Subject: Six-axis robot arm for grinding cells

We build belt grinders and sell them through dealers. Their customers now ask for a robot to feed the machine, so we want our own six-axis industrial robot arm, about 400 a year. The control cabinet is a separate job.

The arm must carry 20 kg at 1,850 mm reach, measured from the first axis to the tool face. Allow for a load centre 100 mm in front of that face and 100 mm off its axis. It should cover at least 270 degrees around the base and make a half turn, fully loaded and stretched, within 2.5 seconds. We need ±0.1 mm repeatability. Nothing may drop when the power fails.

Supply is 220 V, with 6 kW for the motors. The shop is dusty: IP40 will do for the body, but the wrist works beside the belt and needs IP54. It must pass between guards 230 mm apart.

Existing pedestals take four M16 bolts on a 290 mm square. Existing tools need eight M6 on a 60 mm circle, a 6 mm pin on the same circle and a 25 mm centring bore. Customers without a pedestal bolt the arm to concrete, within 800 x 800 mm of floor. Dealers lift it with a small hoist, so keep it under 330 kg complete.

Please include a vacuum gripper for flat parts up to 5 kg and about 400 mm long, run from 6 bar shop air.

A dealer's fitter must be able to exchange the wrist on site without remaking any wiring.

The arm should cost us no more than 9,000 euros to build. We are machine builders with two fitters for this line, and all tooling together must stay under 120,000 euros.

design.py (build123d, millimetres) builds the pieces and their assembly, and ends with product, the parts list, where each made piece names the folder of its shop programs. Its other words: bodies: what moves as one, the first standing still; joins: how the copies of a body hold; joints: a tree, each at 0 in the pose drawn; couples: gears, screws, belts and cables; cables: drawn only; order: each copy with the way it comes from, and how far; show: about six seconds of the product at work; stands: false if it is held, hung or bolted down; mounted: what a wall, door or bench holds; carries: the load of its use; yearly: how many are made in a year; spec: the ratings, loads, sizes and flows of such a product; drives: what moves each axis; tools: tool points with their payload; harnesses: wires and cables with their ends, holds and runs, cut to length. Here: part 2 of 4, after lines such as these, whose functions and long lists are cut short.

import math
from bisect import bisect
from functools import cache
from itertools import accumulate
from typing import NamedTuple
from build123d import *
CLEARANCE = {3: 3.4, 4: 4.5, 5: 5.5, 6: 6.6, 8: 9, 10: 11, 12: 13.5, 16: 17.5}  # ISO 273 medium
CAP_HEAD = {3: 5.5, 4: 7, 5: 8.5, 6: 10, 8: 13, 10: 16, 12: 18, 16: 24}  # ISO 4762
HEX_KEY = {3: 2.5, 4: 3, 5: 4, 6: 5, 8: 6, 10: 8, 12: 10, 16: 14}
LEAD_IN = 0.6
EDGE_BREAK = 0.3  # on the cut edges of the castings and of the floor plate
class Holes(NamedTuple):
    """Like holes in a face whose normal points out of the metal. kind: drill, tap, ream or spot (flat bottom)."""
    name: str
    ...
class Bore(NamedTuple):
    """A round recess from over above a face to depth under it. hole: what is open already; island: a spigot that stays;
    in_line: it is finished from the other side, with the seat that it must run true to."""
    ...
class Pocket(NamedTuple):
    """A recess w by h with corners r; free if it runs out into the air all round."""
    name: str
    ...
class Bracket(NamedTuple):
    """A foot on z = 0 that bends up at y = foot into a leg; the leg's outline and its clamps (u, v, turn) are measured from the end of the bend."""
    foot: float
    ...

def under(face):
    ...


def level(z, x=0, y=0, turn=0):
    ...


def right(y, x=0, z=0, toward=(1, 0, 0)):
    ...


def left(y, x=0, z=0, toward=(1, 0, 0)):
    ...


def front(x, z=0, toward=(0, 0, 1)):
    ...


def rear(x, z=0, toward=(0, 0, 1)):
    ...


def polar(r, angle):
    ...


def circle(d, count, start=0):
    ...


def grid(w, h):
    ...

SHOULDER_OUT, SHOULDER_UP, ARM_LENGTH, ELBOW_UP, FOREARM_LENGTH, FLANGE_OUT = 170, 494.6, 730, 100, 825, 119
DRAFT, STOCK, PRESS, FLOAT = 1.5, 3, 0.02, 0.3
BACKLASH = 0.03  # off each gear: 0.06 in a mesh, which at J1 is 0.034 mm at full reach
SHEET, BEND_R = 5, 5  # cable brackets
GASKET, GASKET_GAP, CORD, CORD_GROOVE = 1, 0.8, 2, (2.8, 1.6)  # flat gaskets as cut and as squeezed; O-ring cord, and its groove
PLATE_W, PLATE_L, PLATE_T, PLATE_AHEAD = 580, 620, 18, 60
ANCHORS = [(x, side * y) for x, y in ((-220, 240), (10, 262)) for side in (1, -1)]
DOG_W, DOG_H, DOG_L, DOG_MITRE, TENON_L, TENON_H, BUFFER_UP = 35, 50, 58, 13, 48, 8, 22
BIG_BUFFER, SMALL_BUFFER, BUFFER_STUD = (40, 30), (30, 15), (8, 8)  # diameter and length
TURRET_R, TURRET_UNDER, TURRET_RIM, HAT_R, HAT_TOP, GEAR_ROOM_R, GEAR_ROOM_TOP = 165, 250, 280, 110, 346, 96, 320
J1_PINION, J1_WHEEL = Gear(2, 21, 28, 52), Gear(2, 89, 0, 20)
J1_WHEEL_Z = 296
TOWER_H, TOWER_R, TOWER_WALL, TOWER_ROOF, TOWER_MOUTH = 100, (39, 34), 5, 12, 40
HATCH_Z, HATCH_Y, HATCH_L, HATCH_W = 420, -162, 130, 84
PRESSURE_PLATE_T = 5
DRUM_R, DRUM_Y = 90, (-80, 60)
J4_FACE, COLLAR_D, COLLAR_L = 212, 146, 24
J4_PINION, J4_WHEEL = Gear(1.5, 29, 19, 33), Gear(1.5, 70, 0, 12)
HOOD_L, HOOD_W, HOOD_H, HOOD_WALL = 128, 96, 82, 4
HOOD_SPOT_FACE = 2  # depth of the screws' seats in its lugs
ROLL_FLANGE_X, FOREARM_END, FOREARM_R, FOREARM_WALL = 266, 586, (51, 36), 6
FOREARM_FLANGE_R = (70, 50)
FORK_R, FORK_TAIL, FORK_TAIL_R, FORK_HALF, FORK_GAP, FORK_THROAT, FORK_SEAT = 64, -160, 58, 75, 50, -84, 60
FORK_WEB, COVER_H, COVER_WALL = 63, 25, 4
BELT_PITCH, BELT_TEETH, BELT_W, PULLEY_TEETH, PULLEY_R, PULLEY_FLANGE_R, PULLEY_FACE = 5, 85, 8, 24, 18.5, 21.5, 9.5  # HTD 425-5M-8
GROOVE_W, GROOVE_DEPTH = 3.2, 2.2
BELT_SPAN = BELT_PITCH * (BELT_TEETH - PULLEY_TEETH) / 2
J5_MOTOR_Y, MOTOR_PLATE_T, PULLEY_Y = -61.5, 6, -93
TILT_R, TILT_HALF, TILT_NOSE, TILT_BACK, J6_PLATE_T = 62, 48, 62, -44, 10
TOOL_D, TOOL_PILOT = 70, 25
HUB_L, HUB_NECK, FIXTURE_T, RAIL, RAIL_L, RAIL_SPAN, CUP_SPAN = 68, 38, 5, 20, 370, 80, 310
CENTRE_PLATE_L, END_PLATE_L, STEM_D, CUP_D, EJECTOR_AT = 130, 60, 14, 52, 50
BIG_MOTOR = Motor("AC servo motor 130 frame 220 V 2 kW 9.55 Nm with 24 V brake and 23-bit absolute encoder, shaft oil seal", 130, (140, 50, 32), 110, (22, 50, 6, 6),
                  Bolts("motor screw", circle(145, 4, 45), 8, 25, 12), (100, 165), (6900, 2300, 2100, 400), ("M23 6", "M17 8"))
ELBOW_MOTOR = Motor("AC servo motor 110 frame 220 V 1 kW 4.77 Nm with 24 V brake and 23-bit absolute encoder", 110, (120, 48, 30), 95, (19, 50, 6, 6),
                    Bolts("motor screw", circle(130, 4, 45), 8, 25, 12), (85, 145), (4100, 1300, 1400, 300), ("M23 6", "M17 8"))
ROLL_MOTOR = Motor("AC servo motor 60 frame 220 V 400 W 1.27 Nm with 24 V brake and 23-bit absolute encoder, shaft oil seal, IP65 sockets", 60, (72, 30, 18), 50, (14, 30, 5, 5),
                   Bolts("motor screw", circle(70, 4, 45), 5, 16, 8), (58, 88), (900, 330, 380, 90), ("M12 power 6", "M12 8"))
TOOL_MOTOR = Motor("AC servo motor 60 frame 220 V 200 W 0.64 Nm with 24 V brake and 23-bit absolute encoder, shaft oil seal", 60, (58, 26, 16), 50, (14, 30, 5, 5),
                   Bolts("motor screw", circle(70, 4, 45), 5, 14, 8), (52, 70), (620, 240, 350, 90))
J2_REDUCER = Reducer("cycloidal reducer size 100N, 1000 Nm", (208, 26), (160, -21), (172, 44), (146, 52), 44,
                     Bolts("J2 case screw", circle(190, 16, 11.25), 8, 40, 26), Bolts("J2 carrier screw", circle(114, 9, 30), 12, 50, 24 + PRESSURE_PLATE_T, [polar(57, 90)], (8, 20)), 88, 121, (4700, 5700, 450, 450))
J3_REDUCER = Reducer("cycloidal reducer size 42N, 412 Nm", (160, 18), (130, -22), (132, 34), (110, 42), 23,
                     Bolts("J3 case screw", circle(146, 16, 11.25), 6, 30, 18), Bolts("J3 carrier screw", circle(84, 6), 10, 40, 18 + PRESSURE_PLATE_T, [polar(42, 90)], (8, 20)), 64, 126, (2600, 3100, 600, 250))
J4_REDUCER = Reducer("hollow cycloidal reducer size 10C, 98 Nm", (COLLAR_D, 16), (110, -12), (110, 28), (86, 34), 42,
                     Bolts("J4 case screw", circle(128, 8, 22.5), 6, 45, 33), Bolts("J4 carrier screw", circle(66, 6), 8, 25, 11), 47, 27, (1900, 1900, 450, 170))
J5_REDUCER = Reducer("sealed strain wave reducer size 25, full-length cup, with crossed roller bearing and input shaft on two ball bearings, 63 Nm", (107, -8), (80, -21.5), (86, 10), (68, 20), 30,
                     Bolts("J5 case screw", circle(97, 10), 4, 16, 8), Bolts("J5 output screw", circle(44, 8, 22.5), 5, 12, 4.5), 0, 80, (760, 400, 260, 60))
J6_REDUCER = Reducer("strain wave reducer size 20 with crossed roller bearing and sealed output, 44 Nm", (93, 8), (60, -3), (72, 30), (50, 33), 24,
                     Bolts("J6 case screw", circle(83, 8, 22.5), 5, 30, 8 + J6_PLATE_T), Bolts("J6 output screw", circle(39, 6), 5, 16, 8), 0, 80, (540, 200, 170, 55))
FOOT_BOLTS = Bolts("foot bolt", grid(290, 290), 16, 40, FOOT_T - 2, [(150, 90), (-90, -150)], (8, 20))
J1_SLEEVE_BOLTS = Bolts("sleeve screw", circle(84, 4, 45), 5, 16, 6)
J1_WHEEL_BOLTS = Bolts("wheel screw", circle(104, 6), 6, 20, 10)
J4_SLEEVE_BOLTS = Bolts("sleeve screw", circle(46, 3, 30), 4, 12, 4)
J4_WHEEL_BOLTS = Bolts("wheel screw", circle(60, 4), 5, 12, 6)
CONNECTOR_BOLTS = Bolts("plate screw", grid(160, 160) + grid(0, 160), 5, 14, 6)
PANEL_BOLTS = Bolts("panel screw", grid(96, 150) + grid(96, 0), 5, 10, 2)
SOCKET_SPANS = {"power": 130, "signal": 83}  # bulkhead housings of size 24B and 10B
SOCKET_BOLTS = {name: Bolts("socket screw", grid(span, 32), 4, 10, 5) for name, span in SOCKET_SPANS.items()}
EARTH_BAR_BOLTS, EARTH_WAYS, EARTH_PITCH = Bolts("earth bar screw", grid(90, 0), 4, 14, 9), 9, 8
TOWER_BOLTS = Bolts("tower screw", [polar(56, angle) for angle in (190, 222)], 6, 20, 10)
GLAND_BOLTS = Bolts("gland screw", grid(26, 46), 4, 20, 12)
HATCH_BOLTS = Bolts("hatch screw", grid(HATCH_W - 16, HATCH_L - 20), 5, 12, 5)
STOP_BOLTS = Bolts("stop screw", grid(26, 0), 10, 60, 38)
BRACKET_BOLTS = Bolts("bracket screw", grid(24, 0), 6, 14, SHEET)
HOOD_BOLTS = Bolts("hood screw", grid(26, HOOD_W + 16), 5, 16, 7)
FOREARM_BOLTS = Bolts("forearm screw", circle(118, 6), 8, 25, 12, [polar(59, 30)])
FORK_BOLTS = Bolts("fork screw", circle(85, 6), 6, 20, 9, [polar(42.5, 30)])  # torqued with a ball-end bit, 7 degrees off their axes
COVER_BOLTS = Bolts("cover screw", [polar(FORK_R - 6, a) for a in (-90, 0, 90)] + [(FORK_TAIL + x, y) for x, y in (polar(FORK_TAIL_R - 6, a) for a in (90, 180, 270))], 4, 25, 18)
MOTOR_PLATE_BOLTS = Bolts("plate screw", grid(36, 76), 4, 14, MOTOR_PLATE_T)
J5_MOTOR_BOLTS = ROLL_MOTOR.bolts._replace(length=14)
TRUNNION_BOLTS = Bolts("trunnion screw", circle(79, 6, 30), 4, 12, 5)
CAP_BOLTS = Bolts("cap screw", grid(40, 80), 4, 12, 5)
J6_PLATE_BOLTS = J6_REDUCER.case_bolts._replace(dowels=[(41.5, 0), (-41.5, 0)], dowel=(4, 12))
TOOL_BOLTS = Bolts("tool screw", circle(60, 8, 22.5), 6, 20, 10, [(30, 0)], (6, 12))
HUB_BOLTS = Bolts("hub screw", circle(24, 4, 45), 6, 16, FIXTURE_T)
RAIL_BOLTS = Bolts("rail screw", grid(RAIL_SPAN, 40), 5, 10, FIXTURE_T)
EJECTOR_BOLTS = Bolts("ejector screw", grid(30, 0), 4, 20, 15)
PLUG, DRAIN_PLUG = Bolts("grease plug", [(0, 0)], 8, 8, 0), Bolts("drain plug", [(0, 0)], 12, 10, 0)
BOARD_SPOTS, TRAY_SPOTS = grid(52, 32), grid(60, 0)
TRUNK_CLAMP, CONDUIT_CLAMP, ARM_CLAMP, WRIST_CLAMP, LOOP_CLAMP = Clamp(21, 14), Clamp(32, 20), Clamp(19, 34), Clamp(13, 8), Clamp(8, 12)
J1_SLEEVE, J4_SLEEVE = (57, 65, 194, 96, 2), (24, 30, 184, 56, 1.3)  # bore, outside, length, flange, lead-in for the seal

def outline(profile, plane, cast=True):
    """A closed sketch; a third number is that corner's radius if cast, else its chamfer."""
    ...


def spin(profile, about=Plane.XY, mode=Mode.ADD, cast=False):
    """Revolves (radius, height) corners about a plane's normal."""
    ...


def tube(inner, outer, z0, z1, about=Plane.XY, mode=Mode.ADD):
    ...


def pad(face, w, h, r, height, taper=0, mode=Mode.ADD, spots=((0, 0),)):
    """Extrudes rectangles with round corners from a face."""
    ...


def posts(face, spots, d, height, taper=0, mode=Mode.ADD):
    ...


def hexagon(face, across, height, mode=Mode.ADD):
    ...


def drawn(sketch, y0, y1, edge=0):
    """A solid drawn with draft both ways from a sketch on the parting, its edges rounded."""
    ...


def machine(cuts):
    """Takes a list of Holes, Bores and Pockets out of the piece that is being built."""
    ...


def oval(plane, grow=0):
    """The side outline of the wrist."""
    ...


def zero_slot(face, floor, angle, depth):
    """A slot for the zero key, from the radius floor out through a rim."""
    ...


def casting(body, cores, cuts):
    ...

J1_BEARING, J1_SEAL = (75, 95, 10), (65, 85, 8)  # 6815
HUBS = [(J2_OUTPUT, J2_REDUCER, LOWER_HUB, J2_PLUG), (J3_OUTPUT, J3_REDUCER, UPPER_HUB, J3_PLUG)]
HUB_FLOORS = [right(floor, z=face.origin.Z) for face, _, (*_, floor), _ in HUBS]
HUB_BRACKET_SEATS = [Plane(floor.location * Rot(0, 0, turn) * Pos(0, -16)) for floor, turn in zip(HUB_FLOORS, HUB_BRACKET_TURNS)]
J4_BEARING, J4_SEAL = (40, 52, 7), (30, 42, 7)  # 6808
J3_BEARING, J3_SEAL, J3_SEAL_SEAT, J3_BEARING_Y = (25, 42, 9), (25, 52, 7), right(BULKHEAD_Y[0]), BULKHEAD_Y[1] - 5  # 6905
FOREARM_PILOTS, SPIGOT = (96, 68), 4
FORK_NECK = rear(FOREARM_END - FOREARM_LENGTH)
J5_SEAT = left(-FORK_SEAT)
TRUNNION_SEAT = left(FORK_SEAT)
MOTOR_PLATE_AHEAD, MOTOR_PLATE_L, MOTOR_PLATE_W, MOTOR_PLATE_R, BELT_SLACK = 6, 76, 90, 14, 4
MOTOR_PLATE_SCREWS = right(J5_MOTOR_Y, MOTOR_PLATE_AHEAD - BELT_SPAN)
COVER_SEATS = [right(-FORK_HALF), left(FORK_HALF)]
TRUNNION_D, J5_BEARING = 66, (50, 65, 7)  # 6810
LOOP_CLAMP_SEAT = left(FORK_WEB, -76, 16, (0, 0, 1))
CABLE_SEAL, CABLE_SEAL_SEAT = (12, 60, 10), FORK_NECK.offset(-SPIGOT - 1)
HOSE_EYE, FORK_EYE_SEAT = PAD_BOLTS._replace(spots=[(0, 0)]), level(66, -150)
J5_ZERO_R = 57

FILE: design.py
FORK_CUTS = [
    *[cut for seat in COVER_SEATS[::-1] for cut in (
        Pocket("cover face", seat.shift_origin(seat.origin + (FORK_TAIL / 2, 0, 0)), 300, 140, over=STOCK, free=True),
        Bore("flange recess", seat, J5_REDUCER.flange[0] + 0.6, FORK_HALF - FORK_SEAT, hole=50), *COVER_BOLTS.tapped(seat))],
    Bore("J5 pilot", under(J5_SEAT), J5_REDUCER.front[0], FORK_SEAT - FORK_GAP + 1, hole=78, fit=True),
    *J5_REDUCER.case_bolts.tapped(under(J5_SEAT), through=FORK_SEAT - FORK_GAP),
    Pocket("motor plate seat", right(-FORK_HALF, MOTOR_PLATE_AHEAD + BELT_SLACK / 2 - BELT_SPAN), MOTOR_PLATE_L + 2 * BELT_SLACK, MOTOR_PLATE_W + 1, 12, FORK_HALF + J5_MOTOR_Y),
    *MOTOR_PLATE_BOLTS.tapped(MOTOR_PLATE_SCREWS),
    Bore("trunnion bore", TRUNNION_SEAT, TRUNNION_D, FORK_SEAT - FORK_GAP + 1, hole=50, fit=True, in_line=True), *TRUNNION_BOLTS.tapped(TRUNNION_SEAT, through=FORK_SEAT - FORK_GAP),
    Pocket("clamp pad", LOOP_CLAMP_SEAT, 46, 24, 7, over=STOCK), *LOOP_CLAMP.bolts.tapped(LOOP_CLAMP_SEAT),
    Bore("neck face", FORK_NECK, 2 * FOREARM_FLANGE_R[1] + 6, over=STOCK, hole=56),
    Bore("neck pilot", FORK_NECK, FOREARM_PILOTS[1], SPIGOT + 1, hole=56, fit=True), *FORK_BOLTS.tapped(FORK_NECK),
    Bore("cable seal seat", CABLE_SEAL_SEAT, *CABLE_SEAL[1:], hole=56),
    Bore("eye pad", FORK_EYE_SEAT, 44, over=STOCK), *HOSE_EYE.tapped(FORK_EYE_SEAT, through=21),
    zero_slot(level(FORK_R + 2, 0, FORK_GAP + 8), 0, -90, FORK_R + 2 - J5_ZERO_R)]


@cache
def fork_body():
    neck = FOREARM_FLANGE_R[1]
    with BuildPart() as body:
        add(drawn(oval(Plane.XZ, 2), -FORK_HALF - STOCK, FORK_HALF + STOCK))
        spin([(0, STOCK), (neck, STOCK), (neck, -10), (neck + 6, -55), (0, -55)], FORK_NECK)
        spin([(0, -12), (17, -12), (13, STOCK), (0, STOCK)], FORK_EYE_SEAT)
    return body.part


@cache
def fork_cores():
    with BuildPart() as throat:
        pad(level(-110, FORK_THROAT + 100), 200, 2 * FORK_GAP, 6, 220)
        tube(0, 78, 0, 110, right(0))
        tube(0, 50, 0, 110, left(0))
    with BuildPart() as room:
        pad(left(J5_MOTOR_Y + 16, -148), 112, 92, 28, 160)
        pad(right(0, -145), 80, 65, 6, 110)
        tube(0, 56, -60, 45, FORK_NECK)
        for seat, stock in zip(COVER_SEATS, (0, STOCK)):
            pad(seat.offset(FORK_WEB + stock - FORK_HALF), 70, 84, 10, 45, spots=[(-80, 0)])
    return [throat.part, room.part]


def make_wrist_fork():
    return casting(fork_body(), fork_cores(), FORK_CUTS)


J5_OUTPUT = J5_SEAT.offset(J5_REDUCER.output[1])
NOSE, CAP_SEAT, TILT_SIDES = front(TILT_NOSE), rear(TILT_BACK), (right(-TILT_HALF), left(TILT_HALF))
CABLE_WAY, GUIDE_RIM, GUIDE_LUG, GUIDE_SEAT = 55, (60, 4), 6, left(TILT_HALF - J5_BEARING[2] - 4.5)
TILT_CUTS = [
    *[Pocket("side", side, 140, 140, over=STOCK, free=True) for side in TILT_SIDES],
    Bore("output pilot", TILT_SIDES[0], J5_REDUCER.output[0], TILT_HALF + J5_OUTPUT.origin.Y, fit=True),
    Bore("cable way", TILT_SIDES[1], CABLE_WAY, 16),
    Bore("bearing seat", TILT_SIDES[1], J5_BEARING[1], J5_BEARING[2] + FLOAT, hole=CABLE_WAY, fit=True),
    Bore("guide seat", GUIDE_SEAT, GUIDE_RIM[0], over=GUIDE_RIM[1] + 1, hole=CABLE_WAY),
    Holes("guide notch", GUIDE_SEAT.offset(GUIDE_RIM[1] + 1), [(GUIDE_RIM[0] / 2 - 1, 0)], "spot", GUIDE_LUG, GUIDE_RIM[1] + 1),
    zero_slot(TILT_SIDES[1], J5_ZERO_R, -90, 14),
    *J5_REDUCER.output_bolts.cleared(J5_OUTPUT, sunk=4, below=True),
    Pocket("nose", NOSE, 112, 108, over=STOCK + 1, free=True), *J6_PLATE_BOLTS.tapped(NOSE),
    Pocket("cap face", CAP_SEAT, 100, 108, over=STOCK + 1, free=True), *CAP_BOLTS.tapped(CAP_SEAT)]


@cache
def tilting_body_body():
    with BuildSketch(Plane.XZ) as side:
        Circle(TILT_R + 1)
        with Locations(((TILT_NOSE + 20) / 2, 0)):
            Rectangle(TILT_NOSE + 20, 102)
        fillet(side.vertices().filter_by_position(Axis.X, 20, 90), 16)
    with BuildPart() as body:
        add(drawn(side.sketch, -TILT_HALF - STOCK, TILT_HALF + STOCK, edge=13))
        add(drawn(outline([(x, z) for x, ends in ((TILT_NOSE + STOCK + 1, (-80, 80)), (TILT_BACK - STOCK - 1, (80, -80))) for z in ends], Plane.XZ), -60, 60), mode=Mode.INTERSECT)
    return body.part


@cache
def tilting_body_cores():
    with BuildPart() as core:
        pad(front(TILT_BACK - 40), 65, 66, 8, TILT_NOSE - TILT_BACK + 80)
        spin([(0, -32), (TILT_R - 9, -32, 8), (TILT_R - 9, 32, 8), (0, 32)], left(0), cast=True)
    return [core.part]


def make_tilting_body():
    return casting(tilting_body_body(), tilting_body_cores(), TILT_CUTS)


COVER_CUTS = [Pocket("rim", under(level(0, FORK_TAIL / 2)), 300, 140, over=2, free=True), *COVER_BOLTS.cleared(Plane.XY, sunk=COVER_H - COVER_BOLTS.grip, below=True),
              Holes("relief for the pulley screws", under(level(COVER_H - COVER_WALL)), [(0, 0), (-BELT_SPAN, 0)], "spot", 20, 1.5)]


@cache
def wrist_cover_body():
    with BuildPart() as body:
        extrude(oval(level(-2)), COVER_H + 2, taper=2)
        fillet(body.edges().group_by(Axis.Z)[-1], 7)
    return body.part


@cache
def wrist_cover_cores():
    with BuildPart() as room:
        extrude(oval(level(-2), -COVER_WALL), COVER_H - COVER_WALL + 2, taper=2)
        fillet(room.edges().group_by(Axis.Z)[-1], 3)
        posts(level(-2), COVER_BOLTS.spots, 10, COVER_H, mode=Mode.SUBTRACT)
        extrude(oval(level(-2), -COVER_WALL), -20)
    return [room.part]


def make_wrist_cover():
    return casting(wrist_cover_body(), wrist_cover_cores(), COVER_CUTS)


CAP_CUTS = [Pocket("rim", under(Plane.XY), 100, 116, over=2, free=True), *CAP_BOLTS.cleared(Plane.XY, sunk=TILT_R + TILT_BACK - CAP_BOLTS.grip, below=True)]


@cache
def motor_cap_body():
    with BuildPart() as body:
        pad(level(-2), 80, 2 * TILT_HALF - 2, 9, 30, 3)
        tube(0, 2 * TILT_R, -60, 60, left(0, z=TILT_BACK), Mode.INTERSECT)
        fillet(body.faces().filter_by(GeomType.CYLINDER).sort_by(SortBy.AREA)[-1].edges(), 5)
    return body.part


@cache
def motor_cap_cores():
    with BuildPart() as room:
        pad(level(-22), 68, 66, 9, 50, 3)
        tube(0, 2 * (TILT_R - 5), -60, 60, left(0, z=TILT_BACK), Mode.INTERSECT)
    return [room.part]


def make_motor_cap():
    return casting(motor_cap_body(), motor_cap_cores(), CAP_CUTS)


HOOD_CUTS = [Pocket("rim", under(Plane.XY), HOOD_H + 20, HOOD_W + 50, over=2, free=True), *HOOD_BOLTS.cleared(Plane.XY, sunk=HOOD_SPOT_FACE, below=True),
             Pocket("notch for the plugs", right(-HOOD_W / 2, 20, 72), 68, 58, 11, 9)]


@cache
def motor_hood_body():
    with BuildPart() as body:
        pad(level(-2, 15), HOOD_H + 30, HOOD_W, 16, HOOD_L + 2, DRAFT)
        fillet(body.edges().group_by(Axis.Z)[-1], 10)
        pad(level(-2), 44, HOOD_W + 30, 8, HOOD_BOLTS.grip + HOOD_SPOT_FACE + 2, DRAFT)
        split(bisect_by=Plane((HOOD_H / 2, 0, 0), z_dir=(-1, 0, -0.1)))
    return body.part


@cache
def motor_hood_cores():
    """Open underneath, toward +x."""
    with BuildPart() as room:
        pad(level(-2, 15), HOOD_H + 30 - 2 * HOOD_WALL, HOOD_W - 2 * HOOD_WALL, 12, HOOD_L + 2 - HOOD_WALL, DRAFT)
        fillet(room.edges().group_by(Axis.Z)[-1], 6)
        pad(under(level(-2, 15)), HOOD_H + 30 - 2 * HOOD_WALL, HOOD_W - 2 * HOOD_WALL, 12, 30, DRAFT)
    return [room.part]


def make_motor_hood():
    return casting(motor_hood_body(), motor_hood_cores(), HOOD_CUTS)


TOWER_CUTS = [Pocket("foot", under(level(0, -14)), 130, 110, over=2, free=True), *TOWER_BOLTS.cleared(Plane.XY, below=True),
              Pocket("top", level(TOWER_H), 80, 80, over=2, free=True), *GLAND_BOLTS.tapped(level(TOWER_H), through=TOWER_ROOF + 2)]


@cache
def cable_tower_body():
    """It roofs the J1 sleeve, and holds the harness high enough for J1's twist"""
    with BuildPart() as body:
        spin([(0, -2), (TOWER_R[0], -2), (TOWER_R[1], TOWER_H + 2), (0, TOWER_H + 2)])
        foot = [polar(30, 140), (*polar(70, 180), 9), (*polar(72, 206), 30), (*polar(70, 232), 9), polar(30, 272)]
        extrude(outline(foot, level(-2)), TOWER_BOLTS.grip + 2, taper=DRAFT)
    return body.part


@cache
def cable_tower_cores():
    (low, high), mouth, roof = (r - TOWER_WALL for r in TOWER_R), TOWER_MOUTH / 2, TOWER_H - TOWER_ROOF
    with BuildPart() as core:
        spin([(0, -32), (low - 2, -32), (low + 0.5, -2), (high + 1, roof), (mouth, roof, 3), (mouth, TOWER_H + 2), (mouth - 2, TOWER_H + 22), (0, TOWER_H + 22)], cast=True)
    return [core.part]


def make_cable_tower():
    return casting(cable_tower_body(), cable_tower_cores(), TOWER_CUTS)


# ---------------------------------------------------------------- turned pieces
# A profile is the outside and the inside as (radius, z, chamfer), both with z rising.


def turned(profile, cuts=()):
    outside, inside = profile
    with BuildPart() as piece:
        spin(outside + inside[::-1])
        machine(cuts)
    return piece.part


def sleeve_profile(sleeve, bolts):
    """The far end is a lip seal's journal, with an 18 degree lead-in to DIN 3760."""
    bore, outside, length, flange, lead = sleeve
    return ([(flange / 2, -bolts.grip, 0.5), (flange / 2, 0, 0.5), (outside / 2 - 0.02, 0), (outside / 2 - 0.02, length - 3 * lead), (outside / 2 - lead, length)],
            [(bore / 2, -bolts.grip, 1), (bore / 2, length, 1)])


def keyway_top(motor):
    """ISO 773 keyway: from the axis to its floor in the hub."""
    return motor.shaft[0] / 2 + motor.shaft[2] / 2 - 0.2


def shoulder(motor):
    return 6 if motor.frame > 60 else 4


def cut_keyway(motor, z0, z1):
    pad(level(z0, keyway_top(motor) / 2), keyway_top(motor), motor.shaft[2], 0, z1 - z0, mode=Mode.SUBTRACT)


def cut_teeth(gear):
    """Involute teeth, 20 degrees, with a tooth on +x."""
    pitch = gear.module * gear.teeth / 2
    base, root, top = pitch * math.cos(math.radians(20)), pitch - 1.25 * gear.module, gear.tip + 0.2
    unrolled = lambda r: math.tan(math.acos(min(base / r, 1))) - math.acos(min(base / r, 1))
    half_gap = lambda r: math.degrees(math.pi / 2 / gear.teeth + BACKLASH / 2 / pitch - unrolled(pitch) + unrolled(r))
    start = max(base, root)
    flanks = [[polar(r, side * half_gap(r)) for r in (start + (top - start) * k / 4 for k in range(5))] for side in (1, -1)]
    with BuildSketch() as gap:
        with BuildLine():
            for flank in flanks:
                Spline(*flank)
            Line(flanks[0][-1], flanks[1][-1])
            Polyline(flanks[0][0], *[polar(root, side * half_gap(root)) for side in (1, -1) if root < base], flanks[1][0])
        make_face()
    with BuildSketch(level(gear.z0)) as gaps, PolarLocations(0, gear.teeth, 180 / gear.teeth):
        add(gap.sketch)
    extrude(gaps.sketch, gear.z1 - gear.z0, dir=(0, 0, 1), mode=Mode.SUBTRACT)


def pinion_profile(gear, motor):
    bore, z = motor.shaft[0] / 2, shoulder(motor)
    return [(bore + 6, z, 0.5), (bore + 6, gear.z0), (gear.tip, gear.z0), (gear.tip, gear.z1)], [(bore, z, 0.5), (bore, gear.z1, 0.5)]


def wheel_profile(gear, bearing, seat, web, bore, pilot):
    """A dished wheel; its hub carries a bearing from z = seat, and its back has a recess for the reducer's input."""
    hub, rim, end = (bearing[0] + PRESS) / 2, gear.tip - 7 * gear.module, seat + bearing[2]
    return ([(gear.tip, 0), (gear.tip, gear.z1), (hub + 2, gear.z1), (hub + 2, seat), (hub, seat), (hub, end, 0.5)],
            [(pilot / 2, 0, 0.5), (pilot / 2, 4), (bore / 2, 4), (bore / 2, end, 0.5)]), Bore("dish", level(gear.z1), 2 * rim, gear.z1 - web, island=2 * hub + 7)


J1_SLEEVE_PROFILE, J4_SLEEVE_PROFILE = sleeve_profile(J1_SLEEVE, J1_SLEEVE_BOLTS), sleeve_profile(J4_SLEEVE, J4_SLEEVE_BOLTS)
J1_SLEEVE_CUTS, J4_SLEEVE_CUTS = J1_SLEEVE_BOLTS.cleared(under(Plane.XY)), J4_SLEEVE_BOLTS.cleared(under(Plane.XY))
J1_HUB, J4_HUB = (67, 80, 118), (32, 42, 70)  # the reducers' input hubs: bore, pilot, flange
J1_WHEEL_PROFILE, J1_DISH = wheel_profile(J1_WHEEL, J1_BEARING, GEAR_ROOM_TOP - J1_WHEEL_Z, J1_WHEEL_BOLTS.grip, *J1_HUB[:2])
J4_WHEEL_PROFILE, J4_DISH = wheel_profile(J4_WHEEL, J4_BEARING, J4_WHEEL.z1 + 2, J4_WHEEL_BOLTS.grip, *J4_HUB[:2])
J1_WHEEL_CUTS, J4_WHEEL_CUTS = [J1_DISH, *J1_WHEEL_BOLTS.cleared(Plane.XY)], [J4_DISH, *J4_WHEEL_BOLTS.cleared(Plane.XY)]


def make_j1_sleeve():
    return turned(J1_SLEEVE_PROFILE, J1_SLEEVE_CUTS)


def make_j4_sleeve():
    return turned(J4_SLEEVE_PROFILE, J4_SLEEVE_CUTS)


def pinion(gear, motor):
    with BuildPart() as piece:
        add(turned(pinion_profile(gear, motor)))
        cut_keyway(motor, 0, gear.z1)
        cut_teeth(gear)
    return piece.part


def make_j1_pinion():
    return pinion(J1_PINION, BIG_MOTOR)


def make_j4_pinion():
    return pinion(J4_PINION, ROLL_MOTOR)


def make_j1_wheel():
    with BuildPart() as wheel:
        add(turned(J1_WHEEL_PROFILE, J1_WHEEL_CUTS))
        cut_teeth(J1_WHEEL)
    return wheel.part


def make_j4_wheel():
    with BuildPart() as wheel:
        add(turned(J4_WHEEL_PROFILE, J4_WHEEL_CUTS))
        cut_teeth(J4_WHEEL)
    return wheel.part


ROLL_SEAL = (95, 112, 8)
COLLAR_PROFILE = ([(COLLAR_D / 2, 0, 0.5), (COLLAR_D / 2, COLLAR_L, 1)],
                  [(J4_REDUCER.front[0] / 2, 0, LEAD_IN), (J4_REDUCER.front[0] / 2, COLLAR_L - 8.5), (ROLL_SEAL[1] / 2, COLLAR_L - 8.5), (ROLL_SEAL[1] / 2, COLLAR_L, 0.5)])
COLLAR_GRIP = J4_REDUCER.case_bolts.grip - J4_REDUCER.flange[1]
J4_ZERO = (65, 270)  # radius and angle of the zero slots
COLLAR_CUTS = [*J4_REDUCER.case_bolts._replace(grip=COLLAR_GRIP).cleared(Plane.XY, sunk=COLLAR_L - COLLAR_GRIP), zero_slot(level(COLLAR_L), *J4_ZERO, 8)]


def make_collar():
    return turned(COLLAR_PROFILE, COLLAR_CUTS)


J4_OUTPUT = front(J4_FACE + J4_REDUCER.output[1])
ROLL_T = ROLL_FLANGE_X - J4_OUTPUT.origin.X
ROLL_SKIRT, ROLL_LEAD_IN = 5.5, (2.25, 4)  # DIN 3760 lead-in
ROLL_FLANGE_PROFILE = ([(ROLL_SEAL[0] / 2 - ROLL_LEAD_IN[0], -ROLL_SKIRT), (ROLL_SEAL[0] / 2, ROLL_LEAD_IN[1] - ROLL_SKIRT), (ROLL_SEAL[0] / 2, 7),
                        (FOREARM_FLANGE_R[0], 7, 1), (FOREARM_FLANGE_R[0], ROLL_T, 0.5),
                        (FOREARM_PILOTS[0] / 2 - 0.04, ROLL_T), (FOREARM_PILOTS[0] / 2 - 0.04, ROLL_T + SPIGOT, LEAD_IN)],
                       [(J4_REDUCER.output[0] / 2, -ROLL_SKIRT, LEAD_IN), (J4_REDUCER.output[0] / 2, 0), (J4_SLEEVE[1] / 2, 0, 0.5), (J4_SLEEVE[1] / 2, ROLL_T + SPIGOT - CORD_GROOVE[1], 0.3),
                        *((J4_SLEEVE[1] / 2 + CORD_GROOVE[0], ROLL_T + SPIGOT - deep) for deep in (CORD_GROOVE[1], 0))])
ROLL_PORT_R, ROLL_PORT_ANGLE, ROLL_PORT_Z = 19, 210, 13.5  # J4's front grease port
ROLL_PLUG_SEAT = Plane((*polar(FOREARM_FLANGE_R[0], ROLL_PORT_ANGLE), ROLL_PORT_Z), (0, 0, 1), polar(1, ROLL_PORT_ANGLE))
ROLL_FLANGE_CUTS = [*J4_SLEEVE_BOLTS.tapped(level(ROLL_T + SPIGOT)), *J4_REDUCER.output_bolts.cleared(Plane.XY, sunk=ROLL_T + SPIGOT - J4_REDUCER.output_bolts.grip),
                    *FOREARM_BOLTS.tapped(level(ROLL_T), through=ROLL_T - 7), zero_slot(level(ROLL_T), *J4_ZERO, ROLL_T - 6.5),
                    Holes("grease way", under(Plane.XY), [polar(ROLL_PORT_R, -ROLL_PORT_ANGLE)], "drill", 5, ROLL_PORT_Z),
                    *PLUG.tapped(ROLL_PLUG_SEAT), Holes("grease way", ROLL_PLUG_SEAT, [(0, 0)], "drill", 6, FOREARM_FLANGE_R[0] - ROLL_PORT_R)]


def make_roll_flange():
    return turned(ROLL_FLANGE_PROFILE, ROLL_FLANGE_CUTS)


TRUNNION_L, TRUNNION_BORE = FORK_SEAT - TILT_HALF, 42
TRUNNION_PROFILE = ([(46, -TRUNNION_BOLTS.grip, 0.5), (46, 0, 0.5), (TRUNNION_D / 2 - 0.02, 0), (TRUNNION_D / 2 - 0.02, TRUNNION_L - 2, LEAD_IN), (27, TRUNNION_L - 2), (27, TRUNNION_L),
                     ((J5_BEARING[0] + PRESS) / 2, TRUNNION_L), ((J5_BEARING[0] + PRESS) / 2, TRUNNION_L + J5_BEARING[2], LEAD_IN)],
                    [(TRUNNION_BORE / 2, -TRUNNION_BOLTS.grip, 3), (TRUNNION_BORE / 2, TRUNNION_L + J5_BEARING[2], 1)])
TRUNNION_CUTS = TRUNNION_BOLTS.cleared(under(Plane.XY))


def make_trunnion():
    return turned(TRUNNION_PROFILE, TRUNNION_CUTS)


GUIDE_D, GUIDE_WALL, GUIDE_L, GUIDE_NOTCH = 40, 2, 57, level(45, *polar(19, 45), 45)


def make_cable_guide():
    """It turns with the tilting body, lines the trunnion, and is the drum on which the J6 lead winds; the lead is tied in its notch"""
    (rim, thick), outer, inner = GUIDE_RIM, GUIDE_D / 2, GUIDE_D / 2 - GUIDE_WALL
    with BuildPart() as guide:
        spin([(inner, 0), (rim / 2 - 0.3, 0), (rim / 2 - 0.3, thick), (rim / 2 - 2.3, thick), (rim / 2 - 3.3, 2.5), (outer, 2.5), (outer, GUIDE_L, 0.6), (inner, GUIDE_L, 1.2)], cast=True)
        posts(Plane.XY, [(rim / 2 - 1, 0)], GUIDE_LUG - 0.6, thick)
        wall = Plane(GUIDE_NOTCH.origin, GUIDE_NOTCH.y_dir, GUIDE_NOTCH.x_dir).offset(2)
        pad(wall, 30, 40, 5, -16, mode=Mode.SUBTRACT, spots=[(0, 20)])
        pad(wall, 10, 3, 1, -16, mode=Mode.SUBTRACT, spots=[(0, -4.5)])
    return guide.part


J6_RECESS = 3.5
J6_PLATE_PROFILE = ([(47, 0, 0.5), (47, J6_PLATE_T, 0.5)],
                    [(TOOL_MOTOR.pilot / 2, 0, LEAD_IN), (TOOL_MOTOR.pilot / 2, J6_PLATE_T - J6_RECESS), (J6_REDUCER.back[0] / 2, J6_PLATE_T - J6_RECESS), (J6_REDUCER.back[0] / 2, J6_PLATE_T, LEAD_IN)])
J6_PLATE_CUTS = [*TOOL_MOTOR.bolts.tapped(under(Plane.XY), through=J6_PLATE_T), *J6_PLATE_BOLTS._replace(grip=J6_PLATE_T).cleared(Plane.XY, below=True),
                 zero_slot(level(J6_PLATE_T), 42, 225, 5)]


def make_j6_motor_plate():
    return turned(J6_PLATE_PROFILE, J6_PLATE_CUTS)


J6_SEAT = NOSE.offset(J6_PLATE_T)
J6_RING_SEAT = under(level(-J6_RECESS))
TOOL_T = FLANGE_OUT - J6_SEAT.origin.X - J6_REDUCER.output[1]
TOOL_FLANGE_PROFILE = ([(TOOL_D / 2, -TOOL_T - 2, 0.5), (TOOL_D / 2, 0, LEAD_IN)],
                       [(J6_REDUCER.output[0] / 2, -TOOL_T - 2, 0.4), (J6_REDUCER.output[0] / 2, -TOOL_T), (TOOL_PILOT / 2, -TOOL_T, 0.5), (TOOL_PILOT / 2, 0, LEAD_IN)])
TOOL_FLANGE_CUTS = [*TOOL_BOLTS.tapped(Plane.XY, through=TOOL_T + 2), *J6_REDUCER.output_bolts.cleared(level(-TOOL_T), sunk=TOOL_T - J6_REDUCER.output_bolts.grip),
                    zero_slot(Plane.XY, 30, 315, 6)]


def make_tool_flange():
    return turned(TOOL_FLANGE_PROFILE, TOOL_FLANGE_CUTS)


HUB_PROFILE = ([(TOOL_PILOT / 2 - 0.02, -SPIGOT, LEAD_IN), (TOOL_PILOT / 2 - 0.02, 0), (TOOL_D / 2, 0, 0.5), (TOOL_D / 2, TOOL_BOLTS.grip, 0.5), (HUB_NECK / 2, TOOL_BOLTS.grip, 3),
                (HUB_NECK / 2, HUB_L, 0.5)], [(6, -SPIGOT), (6, HUB_L)])
HUB_CUTS = [*HUB_BOLTS.tapped(level(HUB_L)), *TOOL_BOLTS.cleared(Plane.XY, below=True)]


def make_fixture_hub():
    return turned(HUB_PROFILE, HUB_CUTS)


MOTOR_PULLEY_L, DRIVEN_PULLEY_L = J5_MOTOR_Y - shoulder(ROLL_MOTOR) - PULLEY_Y, PULLEY_FACE + 1.5


def pulley_profile(length):
    """The outer face is z = 0; the retaining disc is the second flange."""
    hub = [(13, -length, 0.5), (13, -DRIVEN_PULLEY_L)] * (length > DRIVEN_PULLEY_L)
    return (hub + [(PULLEY_FLANGE_R, -DRIVEN_PULLEY_L), (PULLEY_FLANGE_R, -PULLEY_FACE), (PULLEY_R, -PULLEY_FACE), (PULLEY_R, 0)],
            [(ROLL_MOTOR.shaft[0] / 2, -length, 0.4), (ROLL_MOTOR.shaft[0] / 2, 0, 0.4)])


def pulley(length):
    with BuildPart() as piece:
        add(turned(pulley_profile(length)))
        cut_keyway(ROLL_MOTOR, -length, 0)
        with BuildSketch(), PolarLocations(PULLEY_R - GROOVE_DEPTH + GROOVE_W, PULLEY_TEETH):
            SlotOverall(2 * GROOVE_W, GROOVE_W)  # HTD 5M grooves
        extrude(amount=-PULLEY_FACE, mode=Mode.SUBTRACT)
    return piece.part


def make_motor_pulley():
    return pulley(MOTOR_PULLEY_L)


def make_driven_pulley():
    return pulley(DRIVEN_PULLEY_L)


# ---------------------------------------------------------------- plates, brackets and rails

FLOOR_PLATE_CUTS = [cut._replace(depth=PLATE_T, through=True) for cut in FOOT_BOLTS.tapped(level(PLATE_T))]


def floor_plate_blank():
    with BuildPart() as blank:
        pad(level(0, PLATE_AHEAD), PLATE_L, PLATE_W, 4, PLATE_T)
        posts(Plane.XY, ANCHORS, 18, PLATE_T, mode=Mode.SUBTRACT)
    return blank.part


def make_floor_plate():
    with BuildPart() as plate:
        add(floor_plate_blank())
        chamfer([edge for face in plate.faces().filter_by(Plane.XY) for edge in face.outer_wire().edges()], EDGE_BREAK)
        machine(FLOOR_PLATE_CUTS)
    return plate.part

SOCKET_SEATS = {name: level(CONNECTOR_BOLTS.grip, x, turn=90) for name, x in (("power", -18), ("signal", 52))}
BASE_BRACKET_SEAT, EARTH_BAR_SEAT = under(level(0, -48, turn=-90)), under(level(0, 17, turn=90))
CONNECTOR_PLATE_CUTS = [cut for bolts, seat in [*zip(SOCKET_BOLTS.values(), SOCKET_SEATS.values()), (BRACKET_BOLTS, BASE_BRACKET_SEAT), (EARTH_BAR_BOLTS, EARTH_BAR_SEAT)]
                        for cut in bolts.tapped(seat, through=CONNECTOR_BOLTS.grip)]


def make_connector_plate():
    with BuildPart() as plate:
        pad(Plane.XY, 176, 180, 6, CONNECTOR_BOLTS.grip)
        for name, seat in SOCKET_SEATS.items():
            pad(seat, SOCKET_SPANS[name] - 18, 35, 3, -CONNECTOR_BOLTS.grip, mode=Mode.SUBTRACT)  # cut-outs of size 24B and 10B
        machine(CONNECTOR_BOLTS.cleared(Plane.XY) + CONNECTOR_PLATE_CUTS)
    return plate.part


BOARD_AT, TRAY_AT, SPACER_L, BOARD_T, BOARD_L, BOARD_W, CELL_D, CELL_L, TRAY_T = -34, 32, 12, 1.6, 60, 40, 18.5, 50.5, 2
SPACER_SPOTS = [(x, y + BOARD_AT) for x, y in BOARD_SPOTS] + [(x, y + TRAY_AT) for x, y in TRAY_SPOTS]


def make_battery_panel():
    with BuildPart() as panel:
        pad(Plane.XY, 112, 168, 6, PANEL_BOLTS.grip)
        posts(Plane.XY, SPACER_SPOTS, CLEARANCE[3], PANEL_BOLTS.grip, mode=Mode.SUBTRACT)
        machine(PANEL_BOLTS.cleared(Plane.XY))
    return panel.part


def make_battery_tray():
    with BuildPart() as tray:
        pad(Plane.XY, 70, 2 * CELL_D + 6, 3, TRAY_T)
        pad(Plane.XY, 6, 10, 0.8, TRAY_T, mode=Mode.SUBTRACT, spots=grid(24, 2 * CELL_D + 10))
        posts(Plane.XY, TRAY_SPOTS, CLEARANCE[3], TRAY_T, mode=Mode.SUBTRACT)
    return tray.part


def make_battery_board():
    with BuildPart() as board:
        pad(Plane.XY, BOARD_L, BOARD_W, 0, BOARD_T)
        posts(Plane.XY, BOARD_SPOTS, 3.2, BOARD_T, mode=Mode.SUBTRACT)
    return board.part


HATCH_CUTS = ARM_CLAMP.bolts.tapped(under(Plane.XY), through=HATCH_BOLTS.grip)


def make_arm_hatch():
    with BuildPart() as hatch:
        pad(Plane.XY, HATCH_W, HATCH_L, 6, HATCH_BOLTS.grip)
        machine(HATCH_BOLTS.cleared(Plane.XY) + HATCH_CUTS)
    return hatch.part


def pressure_plate(k):
    """It lies under the heads of a hub's carrier screws, which get their full torque, and spreads that to 140 MPa on the casting"""
    _, reducer, (_, recess, _), plug = HUBS[k]
    bracket = [tuple(HUB_FLOORS[k].to_local_coords(HUB_BRACKET_SEATS[k].from_local_coords(spot)))[:2] for spot in BRACKET_BOLTS.spots]
    with BuildPart() as plate:
        posts(Plane.XY, [(0, 0)], 2 * recess - 15, PRESSURE_PLATE_T)
        for spots, d in ((reducer.output_bolts.spots, CLEARANCE[reducer.output_bolts.m]), (bracket, CLEARANCE[BRACKET_BOLTS.m]), (plug.spots, 14)):
            posts(Plane.XY, spots, d, PRESSURE_PLATE_T, mode=Mode.SUBTRACT)
    return plate.part


def make_j2_pressure_plate():
    return pressure_plate(0)


def make_j3_pressure_plate():
    return pressure_plate(1)


# The dog stands on z = 0 with its tenon below; its mitred ends lean together toward the joint's axis, at +y
DOG_ENDS = [Plane((side * DOG_L / 2, 0, BUFFER_UP), (0, 0, 1), polar(1, 90 - side * (90 - DOG_MITRE))) for side in (1, -1)]
DOG_CUTS = [*[Pocket("tenon shoulder", under(level(-TENON_H, side * (TENON_L / 2 - 0.03 + 10))), 20, DOG_W + 20, 6.5, TENON_H + 0.5) for side in (1, -1)],
            *STOP_BOLTS.cleared(level(-TENON_H), sunk=DOG_H - STOP_BOLTS.grip)]
DOG_STUD_HOLES = [Holes("buffer stud", face, [(0, 0)], "tap", BUFFER_STUD[0], BUFFER_STUD[1] + 2) for face in DOG_ENDS]


def make_stop_dog():
    with BuildPart() as dog:
        with BuildSketch(level(-TENON_H)):
            Trapezoid(DOG_L + DOG_W * math.tan(math.radians(DOG_MITRE)), DOG_W, 90 - DOG_MITRE)
        extrude(amount=DOG_H)
        machine(DOG_CUTS + DOG_STUD_HOLES)
    return dog.part


J5_PLATE_CUTS = J5_MOTOR_BOLTS.tapped(under(Plane.XY), through=MOTOR_PLATE_T)


def make_j5_motor_plate():
    with BuildPart() as plate:
        pad(level(0, MOTOR_PLATE_AHEAD), MOTOR_PLATE_L, MOTOR_PLATE_W, MOTOR_PLATE_R, MOTOR_PLATE_T)
        with BuildSketch():
            Circle(ROLL_MOTOR.pilot / 2 + 0.2)
            with Locations(*[(x + MOTOR_PLATE_AHEAD - BELT_SLACK / 2 + 0.5, y) for x, y in MOTOR_PLATE_BOLTS.spots]):
                SlotCenterToCenter(BELT_SLACK + 1, CLEARANCE[MOTOR_PLATE_BOLTS.m])
        extrude(amount=MOTOR_PLATE_T, mode=Mode.SUBTRACT)
        machine(J5_PLATE_CUTS)
    return plate.part


def make_cover_gasket():
    with BuildPart() as gasket:
        extrude(oval(Plane.XY), GASKET)
        extrude(oval(Plane.XY, -COVER_WALL), GASKET, mode=Mode.SUBTRACT)
        posts(Plane.XY, COVER_BOLTS.spots, 10, GASKET)
        machine(COVER_BOLTS.cleared(Plane.XY))
    return gasket.part


def make_cap_gasket():
    with BuildPart() as gasket:
        pad(Plane.XY, 80, 2 * TILT_HALF - 2, 9, GASKET)
        pad(Plane.XY, 66, 66, 8, GASKET, mode=Mode.SUBTRACT)
        machine(CAP_BOLTS.cleared(Plane.XY))
    return gasket.part


PINION_DISC, SHAFT_DISC, PULLEY_DISC = (CLEARANCE[6], 32, 3), (CLEARANCE[5], 21, 1.5), (CLEARANCE[5], 2 * PULLEY_FLANGE_R, 1.5)


def disc(bore, outside, thick):
    with BuildPart() as piece:
        with BuildSketch():
            Circle(outside / 2)
            Circle(bore / 2, mode=Mode.SUBTRACT)
        extrude(amount=thick)
    return piece.part


def make_pinion_disc():
    return disc(*PINION_DISC)


def make_shaft_disc():
    return disc(*SHAFT_DISC)


def make_pulley_disc():
    return disc(*PULLEY_DISC)


BASE_BRACKET = Bracket(11, 90, [(20, 0), (20, 196, 5), (30, 214, 5), (30, 241, 5), (-30, 241, 5), (-30, 214, 5), (-20, 196, 5), (-20, 0)], [(TRUNK_CLAMP, 0, 230, 0)])
TURRET_BRACKET = Bracket(29, 90, [(20, 0), (20, 6, 5), (64, 72, 4), (46, 86, 4), (-20, 14, 8), (-20, 0)], [(CONDUIT_CLAMP, 34, 52, -125)])
HUB_BRACKET = Bracket(11, 35, [(20, 0), (20, 12, 2), (34, 16, 3), (34, 35, 4), (-34, 35, 4), (-34, 16, 3), (-20, 12, 2), (-20, 0)], [(CONDUIT_CLAMP, 0, 25, 0)])


def bent(bracket):
    with BuildPart() as piece:
        half = bracket.width / 2
        extrude(outline([(half, -bracket.heel, 4), (half, bracket.foot), (-half, bracket.foot), (-half, -bracket.heel, 4)], Plane.XY), SHEET)
        revolve(piece.faces().sort_by(Axis.Y)[-1], Axis((0, bracket.foot, SHEET + BEND_R), (1, 0, 0)), bracket.angle)
        extrude(outline(bracket.leg, bracket.face), -SHEET)
        machine(BRACKET_BOLTS.cleared(Plane.XY) + bracket.cuts)
    return piece.part


def make_base_bracket():
    return bent(BASE_BRACKET)


def make_turret_bracket():
    return bent(TURRET_BRACKET)


def make_hub_bracket():
    return bent(HUB_BRACKET)


EJECTOR_SEAT = under(level(0, 0, EJECTOR_AT))
CENTRE_PLATE_CUTS = EJECTOR_BOLTS.tapped(EJECTOR_SEAT, through=FIXTURE_T)


def make_centre_plate():
    with BuildPart() as plate:
        pad(Plane.XY, RAIL_SPAN + RAIL, CENTRE_PLATE_L, 4, FIXTURE_T)
        machine(HUB_BOLTS.cleared(Plane.XY) + RAIL_BOLTS.cleared(Plane.XY) + CENTRE_PLATE_CUTS)
    return plate.part


def make_cup_plate():
    with BuildPart() as plate:
        pad(Plane.XY, RAIL_SPAN + RAIL, END_PLATE_L, 4, FIXTURE_T)
        Hole(STEM_D / 2 + 0.25)
        machine(RAIL_BOLTS.cleared(Plane.XY))
    return plate.part


RAIL_SIDE = [(10, -9), (10, -3.1), (8.2, -3.1), (8.2, -5.5), (6.6, -5.5), (3.9, -2.8), (3.9, 2.8), (6.6, 5.5), (8.2, 5.5), (8.2, 3.1), (10, 3.1), (10, 9)]  # 20 x 20 profile, slot 6
RAIL_SECTION = [(c * x - s * y, s * x + c * y) for c, s in ((1, 0), (0, 1), (-1, 0), (0, -1)) for x, y in RAIL_SIDE]


def make_rail():
    with BuildPart() as rail:
        extrude(outline(RAIL_SECTION, Plane.XY), RAIL_L / 2, both=True)
    return rail.part


# ---------------------------------------------------------------- bought units

GEAR_SEAT_Z = 58  # floor under the screw that draws an input gear onto its motor shaft


@cache
def screw(m, length):
    """ISO 4762"""
    with BuildPart() as piece:
        spin([(0, -length), (m / 2, -length, min(0.12 * m, 0.6)), (m / 2, 0), (CAP_HEAD[m] / 2, 0), (CAP_HEAD[m] / 2, m, 0.08 * m), (0, m)])
        hexagon(level(m), HEX_KEY[m], -0.55 * m, Mode.SUBTRACT)
    return piece.part


@cache
def button_screw(m, length):
    """ISO 7380"""
    with BuildPart() as piece:
        spin([(0, -length), (m / 2, -length, 0.12 * m), (m / 2, 0), (0.95 * m, 0), (0.95 * m, 0.08 * m), (0.86 * m, 0.22 * m), (0.38 * m, 0.55 * m), (0, 0.55 * m)])
        hexagon(level(0.55 * m), 0.6 * m, -0.35 * m, Mode.SUBTRACT)
    return piece.part


@cache
def grease_plug(m, length):
    with BuildPart() as plug:
        spin([(0, -length), (m / 2, -length, 0.6), (m / 2, 0, 0.4), (0, 0)])
        hexagon(Plane.XY, m / 2, -m / 2, Mode.SUBTRACT)
    return plug.part


@cache
def dowel(d, length):
    """ISO 2338"""
    return turned(([(d / 2, 0, 0.1 * d), (d / 2, length, 0.1 * d)], [(0, 0), (0, length)]))


@cache
def o_ring(bore):
    with BuildPart() as piece:
        Torus((bore + CORD) / 2, CORD / 2)
    return piece.part


def cut_groove(bore, face):
    tube(bore, bore + 2 * CORD_GROOVE[0], -CORD_GROOVE[1], 0, face, Mode.SUBTRACT)


def bearing_ring(size, outer):
    bore, outside, width = size
    race = bore / 2 + (outside - bore) / 6
    return turned(([(outside / 2, 0, 0.3), (outside / 2, width, 0.3)], [(race + 0.05, 0), (race + 0.05, width)]) if outer else
                  ([(race, 0), (race, width)], [(bore / 2, 0, 0.5), (bore / 2, width, 0.5)]))


def lip_seal(size):
    bore, outside, width = size
    with BuildPart() as seal:
        spin([(outside / 2, 0, 0.4), (outside / 2, width, 0.4), (bore / 2 + 1, width), (bore / 2 - 0.4, 3), (bore / 2 - 0.4, 2), (bore / 2 + 1.8, 1.5), (bore / 2 + 2.4, width - 2), (outside / 2 - 2, width - 2), (outside / 2 - 2, 0)])
    return seal.part


def motor_section(motor, z, length):
    """The square body, with grooves along its corners for the screws' key."""
    corner = motor.bolts.spots[0][0] - CAP_HEAD[motor.bolts.m] / 2 - 1.5
    with BuildSketch(level(z)) as sketch:
        RectangleRounded(motor.frame - 1, motor.frame - 1, 3)
        with GridLocations(2 * corner + 40, 2 * corner + 40, 2, 2):
            RectangleRounded(40, 40, motor.bolts.m, mode=Mode.SUBTRACT)
        fillet(sketch.vertices().filter_by(lambda v: max(abs(v.X), abs(v.Y)) > motor.frame / 2 - 0.6), motor.frame / 20)
    extrude(sketch.sketch, -length)


ROUND_SOCKETS = {"M23": (23, 32, 16), "M17": (17, 26, 16), "M12": (12, 18, 3)}  # thread, flange and height


def socket_mouth(motor, k):
    """The face of the power socket (0) or of the encoder's (1)."""
    if motor.rear:
        return under(level(-sum(motor.lengths[:2]), motor.frame / 2 + 6, 18 * k - 9, 90))
    return Plane((motor.frame / 2 - 1 + ROUND_SOCKETS.get(motor.plugs[k][:3], [2.5])[-1], 0, -motor.sockets[k]), (0, 1, 0), (1, 0, 0))


def motor_socket(motor, k):
    mouth = socket_mouth(motor, k)
    if motor.plugs[k][:3] in ROUND_SOCKETS:
        d, flange, height = ROUND_SOCKETS[motor.plugs[k][:3]]
        pad(mouth.offset(-height), flange, flange, 3, min(5, height - 1))
        tube(0, d, -height, 0, mouth)
        tube(d - 6, d - 3, -9, 0, mouth, Mode.SUBTRACT)
    else:
        pad(mouth, 18, 14, 1, -24 if motor.rear else -2.5)
        pad(mouth, 14.2, 10, 0, -9.5, mode=Mode.SUBTRACT)


def keyed_shaft(motor, z0, z1, about=Plane.XY):
    d, _, key, thread = motor.shaft
    spin([(0, z0), (d / 2 - 0.01, z0), (d / 2 - 0.01, z1, 0.5), (0, z1)], about)
    pad(about.offset(z0 + 1), keyway_top(motor) - 0.3, key - 0.02, 0, z1 - z0 - 2, spots=[(keyway_top(motor) / 2 - 0.15, 0)])
    tube(0, thread, z1 - 2.5 * thread, z1, about, Mode.SUBTRACT)


@cache
def motor_stator(motor):
    with BuildPart() as stator:
        pad(Plane.XY, motor.frame, motor.frame, 0, -motor.bolts.grip)
        tube(0, 2 * math.hypot(*motor.bolts.spots[0]) + 2.2 * motor.bolts.m, -motor.bolts.grip, 0, mode=Mode.INTERSECT)
        motor_section(motor, -motor.bolts.grip, motor.lengths[0] - motor.bolts.grip)
        spin([(0, 0), (motor.pilot / 2 - 0.02, 0), (motor.pilot / 2 - 0.02, shoulder(motor) - 1, 0.5), (0, shoulder(motor) - 1)])
        if not motor.rear:
            motor_socket(motor, 0)
        if motor.frame > 60:  # rating plate and cooling ribs
            pad(left(motor.frame / 2 - 1, -10, 54 - motor.lengths[0]), 36, 52, 2, 1.2)
            pad(rear(-motor.frame / 2, -8 - motor.lengths[0] / 2), motor.lengths[0] - 30, 6, 2, -3, mode=Mode.SUBTRACT, spots=[(0, k * motor.frame / 11) for k in range(-2, 3)])
        tube(0, motor.shaft[0] + 6.1, -20, 10, mode=Mode.SUBTRACT)
        tube(0, 0.55 * motor.frame + 1, -motor.lengths[0], -16, mode=Mode.SUBTRACT)
        cut_groove(motor.pilot + 2, Plane.XY)
        machine(motor.bolts.cleared(under(Plane.XY)))
    return stator.part


@cache
def motor_rotor(motor):
    stator, brake, encoder = motor.lengths
    with BuildPart() as rotor:
        tube(0, motor.shaft[0] + 6, -stator - brake - encoder / 3, shoulder(motor))
        tube(0, 0.55 * motor.frame, 0.3 - stator, -16.3)
        tube(0, 0.55 * motor.frame, -stator - brake + 4, -stator - brake + 8)
        keyed_shaft(motor, shoulder(motor), motor.shaft[1])
    return rotor.part


@cache
def motor_brake(motor):
    stator, brake, _ = motor.lengths
    with BuildPart() as piece:
        motor_section(motor, -stator, brake)
        chamfer(piece.edges().group_by(Axis.Z)[0] + piece.edges().group_by(Axis.Z)[-1], motor.frame / 60)
        for k in (0, 1) if motor.rear else (1,):
            motor_socket(motor, k)
        if motor.frame > 60:  # heads of the tie screws
            for x, y in circle(0.78 * motor.frame, 4, 22.5):
                posts(head := under(level(-stator - brake, x, y)), [(0, 0)], CAP_HEAD[5], 5)
                hexagon(head.offset(5), HEX_KEY[5], -3, Mode.SUBTRACT)
        tube(0, motor.shaft[0] + 6.1, -stator - brake, -stator, mode=Mode.SUBTRACT)
        tube(0, 0.55 * motor.frame + 2, -stator - brake + 3.7, -stator - brake + 8.3, mode=Mode.SUBTRACT)
    return piece.part


@cache
def motor_encoder(motor):
    r, z, length = motor.frame / 3, -sum(motor.lengths[:2]), motor.lengths[2]
    with BuildPart() as cap:
        spin([(r - 3, z), (r, z), (r - 1, z - length, length / 5), (0, z - length), (0, z - length / 2), (r - 3, z - length / 2)], cast=True)
    return cap.part


def main_bearing_zs(reducer):
    """Where the two angular-contact bearings of a cycloidal reducer begin, and their width."""
    width = round((reducer.front[1] - reducer.back[1]) / 5)
    return reducer.back[1] + 4, reducer.front[1] - 9 - width, width


def cycloid_case(reducer):
    (flange, thick), (back, z0), (nose, z1), race = reducer.flange, reducer.back, reducer.front, reducer.output[0] / 2 + 6
    first, second, width = main_bearing_zs(reducer)
    with BuildPart() as case:
        spin([(race, z0), (back / 2 - 0.02, z0, 0.5), (back / 2 - 0.02, 0), (flange / 2, 0, 0.5), (flange / 2, thick, 0.5), (nose / 2 - 0.02, thick), (nose / 2 - 0.02, z1, 1),
              (race, z1), (race, second), (race - 4, second), (race - 4, first + width), (race, first + width)])
        cut_groove(back + 2, under(Plane.XY))
        machine(reducer.case_bolts._replace(grip=thick).cleared(Plane.XY))
    return case.part


def output_holes(reducer):
    bolts, face = reducer.output_bolts, level(reducer.output[1])
    posts(face, bolts.spots, bolts.m, -bolts.thread, mode=Mode.SUBTRACT)
    if bolts.dowels:
        posts(face, bolts.dowels, bolts.dowel[0], -bolts.dowel[1] / 2, mode=Mode.SUBTRACT)


def cycloid_carrier(reducer, plugs=None):
    r, end, z0 = reducer.output[0] / 2 - 0.02, reducer.output[1], reducer.back[1] + 1
    first, second, width = main_bearing_zs(reducer)
    with BuildPart() as carrier:
        spin([(reducer.bore / 2, z0, 1), (r, z0), (r, end, LEAD_IN), (reducer.bore / 2, end)])
        for z in (first, second):
            tube(reducer.output[0] - 6.1, 2 * r + 1, z - 0.05, z + width + 0.05, mode=Mode.SUBTRACT)
        cut_groove(reducer.ring, level(end))
        output_holes(reducer)
        if plugs:
            posts(level(end), plugs.spots, 7, z0 - end, mode=Mode.SUBTRACT)
        else:  # the grease's way past the centre gear
            posts(level(end - 6), circle(reducer.bore, 3, 30), 10, z0 - end, mode=Mode.SUBTRACT)
    return carrier.part


def main_bearing(reducer):
    return disc(reducer.output[0] - 6, reducer.output[0] + 12, main_bearing_zs(reducer)[2])


def main_seal(reducer):
    return lip_seal((reducer.output[0], reducer.output[0] + 12, 7))


def input_hub(reducer, hub, bolts, length):
    """The hollow centre gear of a reducer, its flange's face on z = 0."""
    bore, pilot, flange = hub
    with BuildPart() as piece:
        spin([(bore / 2, 3), (pilot / 2 - 0.02, 3, 0.5), (pilot / 2 - 0.02, 0), (flange / 2, 0), (flange / 2, -bolts.thread), (reducer.bore / 2 + 3, -bolts.thread),
              (reducer.bore / 2 + 3, -length - reducer.back[1] - 0.9), (reducer.bore / 2 - 0.05, -length - reducer.back[1] - 0.9), (reducer.bore / 2 - 0.05, -length - 16), (bore / 2, -length - 16)])
        posts(Plane.XY, bolts.spots, bolts.m, -bolts.thread, mode=Mode.SUBTRACT)
    return piece.part


def input_gear(reducer, motor, length, shank):
    """shank: its outline from the hub to the teeth."""
    bore, tip = motor.shaft[0] / 2, reducer.bore / 2 - 0.5
    with BuildPart() as gear:
        spin([(bore, shoulder(motor), 0.5), (shank[0][0], shoulder(motor)), *shank, (tip, length, 1), (6, length), (6, GEAR_SEAT_Z),
              (3.3, GEAR_SEAT_Z), (3.3, motor.shaft[1] + 1), (bore, motor.shaft[1] + 1)])
        cut_keyway(motor, 0, motor.shaft[1] + 1)
    return gear.part


def j2_input_gear():
    return input_gear(J2_REDUCER, BIG_MOTOR, 90, [(18, 74), (J2_REDUCER.bore / 2 - 0.5, 74)])


def j3_input_gear():
    """With a bearing seat and a ground seal journal, through which its teeth pass."""
    seat, z, r = (J3_BEARING[0] + PRESS / 2) / 2, DRUM_Y[1] - J3_BEARING_Y, J3_SEAL[0] / 2 - 0.02
    return input_gear(J3_REDUCER, ELBOW_MOTOR, 172, [(16.5, z - 4), (seat + 2.5, z - 2), (seat + 2.5, z), (seat, z), (seat, z + J3_BEARING[2]), (r, z + J3_BEARING[2] + 1),
                                                     (r, z + 26), (J3_REDUCER.bore / 2 - 0.5, z + 30)])


def wave_hub_z(reducer):
    return reducer.output[1] - reducer.output_bolts.thread - 2


def wave_shell(reducer, inside):
    """The case with its flange and screw holes; inside is the outline of its bore, from the front."""
    (flange, thick), (back, z0), (nose, z1) = reducer.flange, reducer.back, reducer.front
    low, high = sorted((0, thick))
    spin([(back / 2 - 0.02, z0, 0.5), (back / 2 - 0.02, low), (flange / 2, low, 0.5), (flange / 2, high, 0.5), (nose / 2 - 0.02, high), (nose / 2 - 0.02, z1, 0.8), *inside])
    posts(Plane.XY, reducer.case_bolts.spots, CLEARANCE[reducer.case_bolts.m], thick, mode=Mode.SUBTRACT)


def wave_case(reducer):
    """Case and circular spline."""
    with BuildPart() as case:
        wave_shell(reducer, [(reducer.output[0] / 2 + 0.3, z) for z in (reducer.front[1], reducer.back[1])])
        tube(0, reducer.output[0] + 11, wave_hub_z(reducer) + 1, reducer.front[1] - 1.5, mode=Mode.SUBTRACT)
        cut_groove(TOOL_MOTOR.pilot + 2, J6_RING_SEAT)
    return case.part


def crossed_rollers(reducer):
    with BuildPart() as ring:
        tube(reducer.output[0] - 2, reducer.output[0] + 11, wave_hub_z(reducer) + 1, reducer.front[1] - 1.5)
    return ring.part


def flexspline(reducer):
    r, end, hub, z0 = reducer.output[0] / 2 - 0.02, reducer.output[1], wave_hub_z(reducer), reducer.back[1] + 3
    with BuildPart() as cup:
        spin([(r - 0.8, z0), (r, z0), (r, end, 0.5), (0, end), (0, hub + 7), (12, hub + 7), (12, hub), (r - 0.8, hub)])
        tube(reducer.output[0] - 2.1, 2 * r + 1, hub + 0.95, reducer.front[1] - 1.45, mode=Mode.SUBTRACT)
        output_holes(reducer)
    return cup.part


J5_INPUT_END = -FORK_SEAT - PULLEY_Y - 0.5
J6_INPUT_END = TOOL_MOTOR.shaft[1] + 0.5


# Inside the J5 unit, each with the z at which it begins: lip seal, 6804 and 6801 on the input shaft, and the crossed rollers
J5_INPUT_SEAL, J5_REAR_BEARING, J5_FRONT_BEARING, J5_ROLLERS = ((20, 28, 4), -21.5), ((20, 32, 7), -17.5), ((12, 21, 5), 12), ((66, 79, 7), 1.5)
J5_CUP_R, J5_CUP_Z = 31.5, (-9.5, 12)


def j5_case():
    ((_, seal, _), z0), ((_, seat, width), z1), ((_, race, rollers), z2), r = J5_INPUT_SEAL, J5_REAR_BEARING, J5_ROLLERS, J5_REDUCER.output[0] / 2 + 0.3
    with BuildPart() as case:
        wave_shell(J5_REDUCER, [(r, J5_REDUCER.front[1]), (r, -0.5), (J5_CUP_R + 0.3, -0.5), (J5_CUP_R + 0.3, z1 + width), (seat / 2, z1 + width), (seat / 2, z1), (seal / 2, z1), (seal / 2, z0)])
        tube(0, race, z2, z2 + rollers, mode=Mode.SUBTRACT)
    return case.part


def j5_flexspline():
    ((_, seat, width), z1), ((race, _, rollers), z2), (z0, floor), r, end = J5_FRONT_BEARING, J5_ROLLERS, J5_CUP_Z, J5_REDUCER.output[0] / 2 - 0.02, J5_REDUCER.output[1]
    with BuildPart() as cup:
        spin([(J5_CUP_R - 0.8, z0), (J5_CUP_R, z0), (J5_CUP_R, 0), (r, 0), (r, end, 0.5), (0, end), (0, z1 + width + 0.5), (seat / 2, z1 + width + 0.5), (seat / 2, floor - 2), (J5_CUP_R - 0.8, floor - 2)])
        tube(race - 0.1, 2 * r + 1, z2 - 0.05, z2 + rollers + 0.05, mode=Mode.SUBTRACT)
        output_holes(J5_REDUCER)
    return cup.part
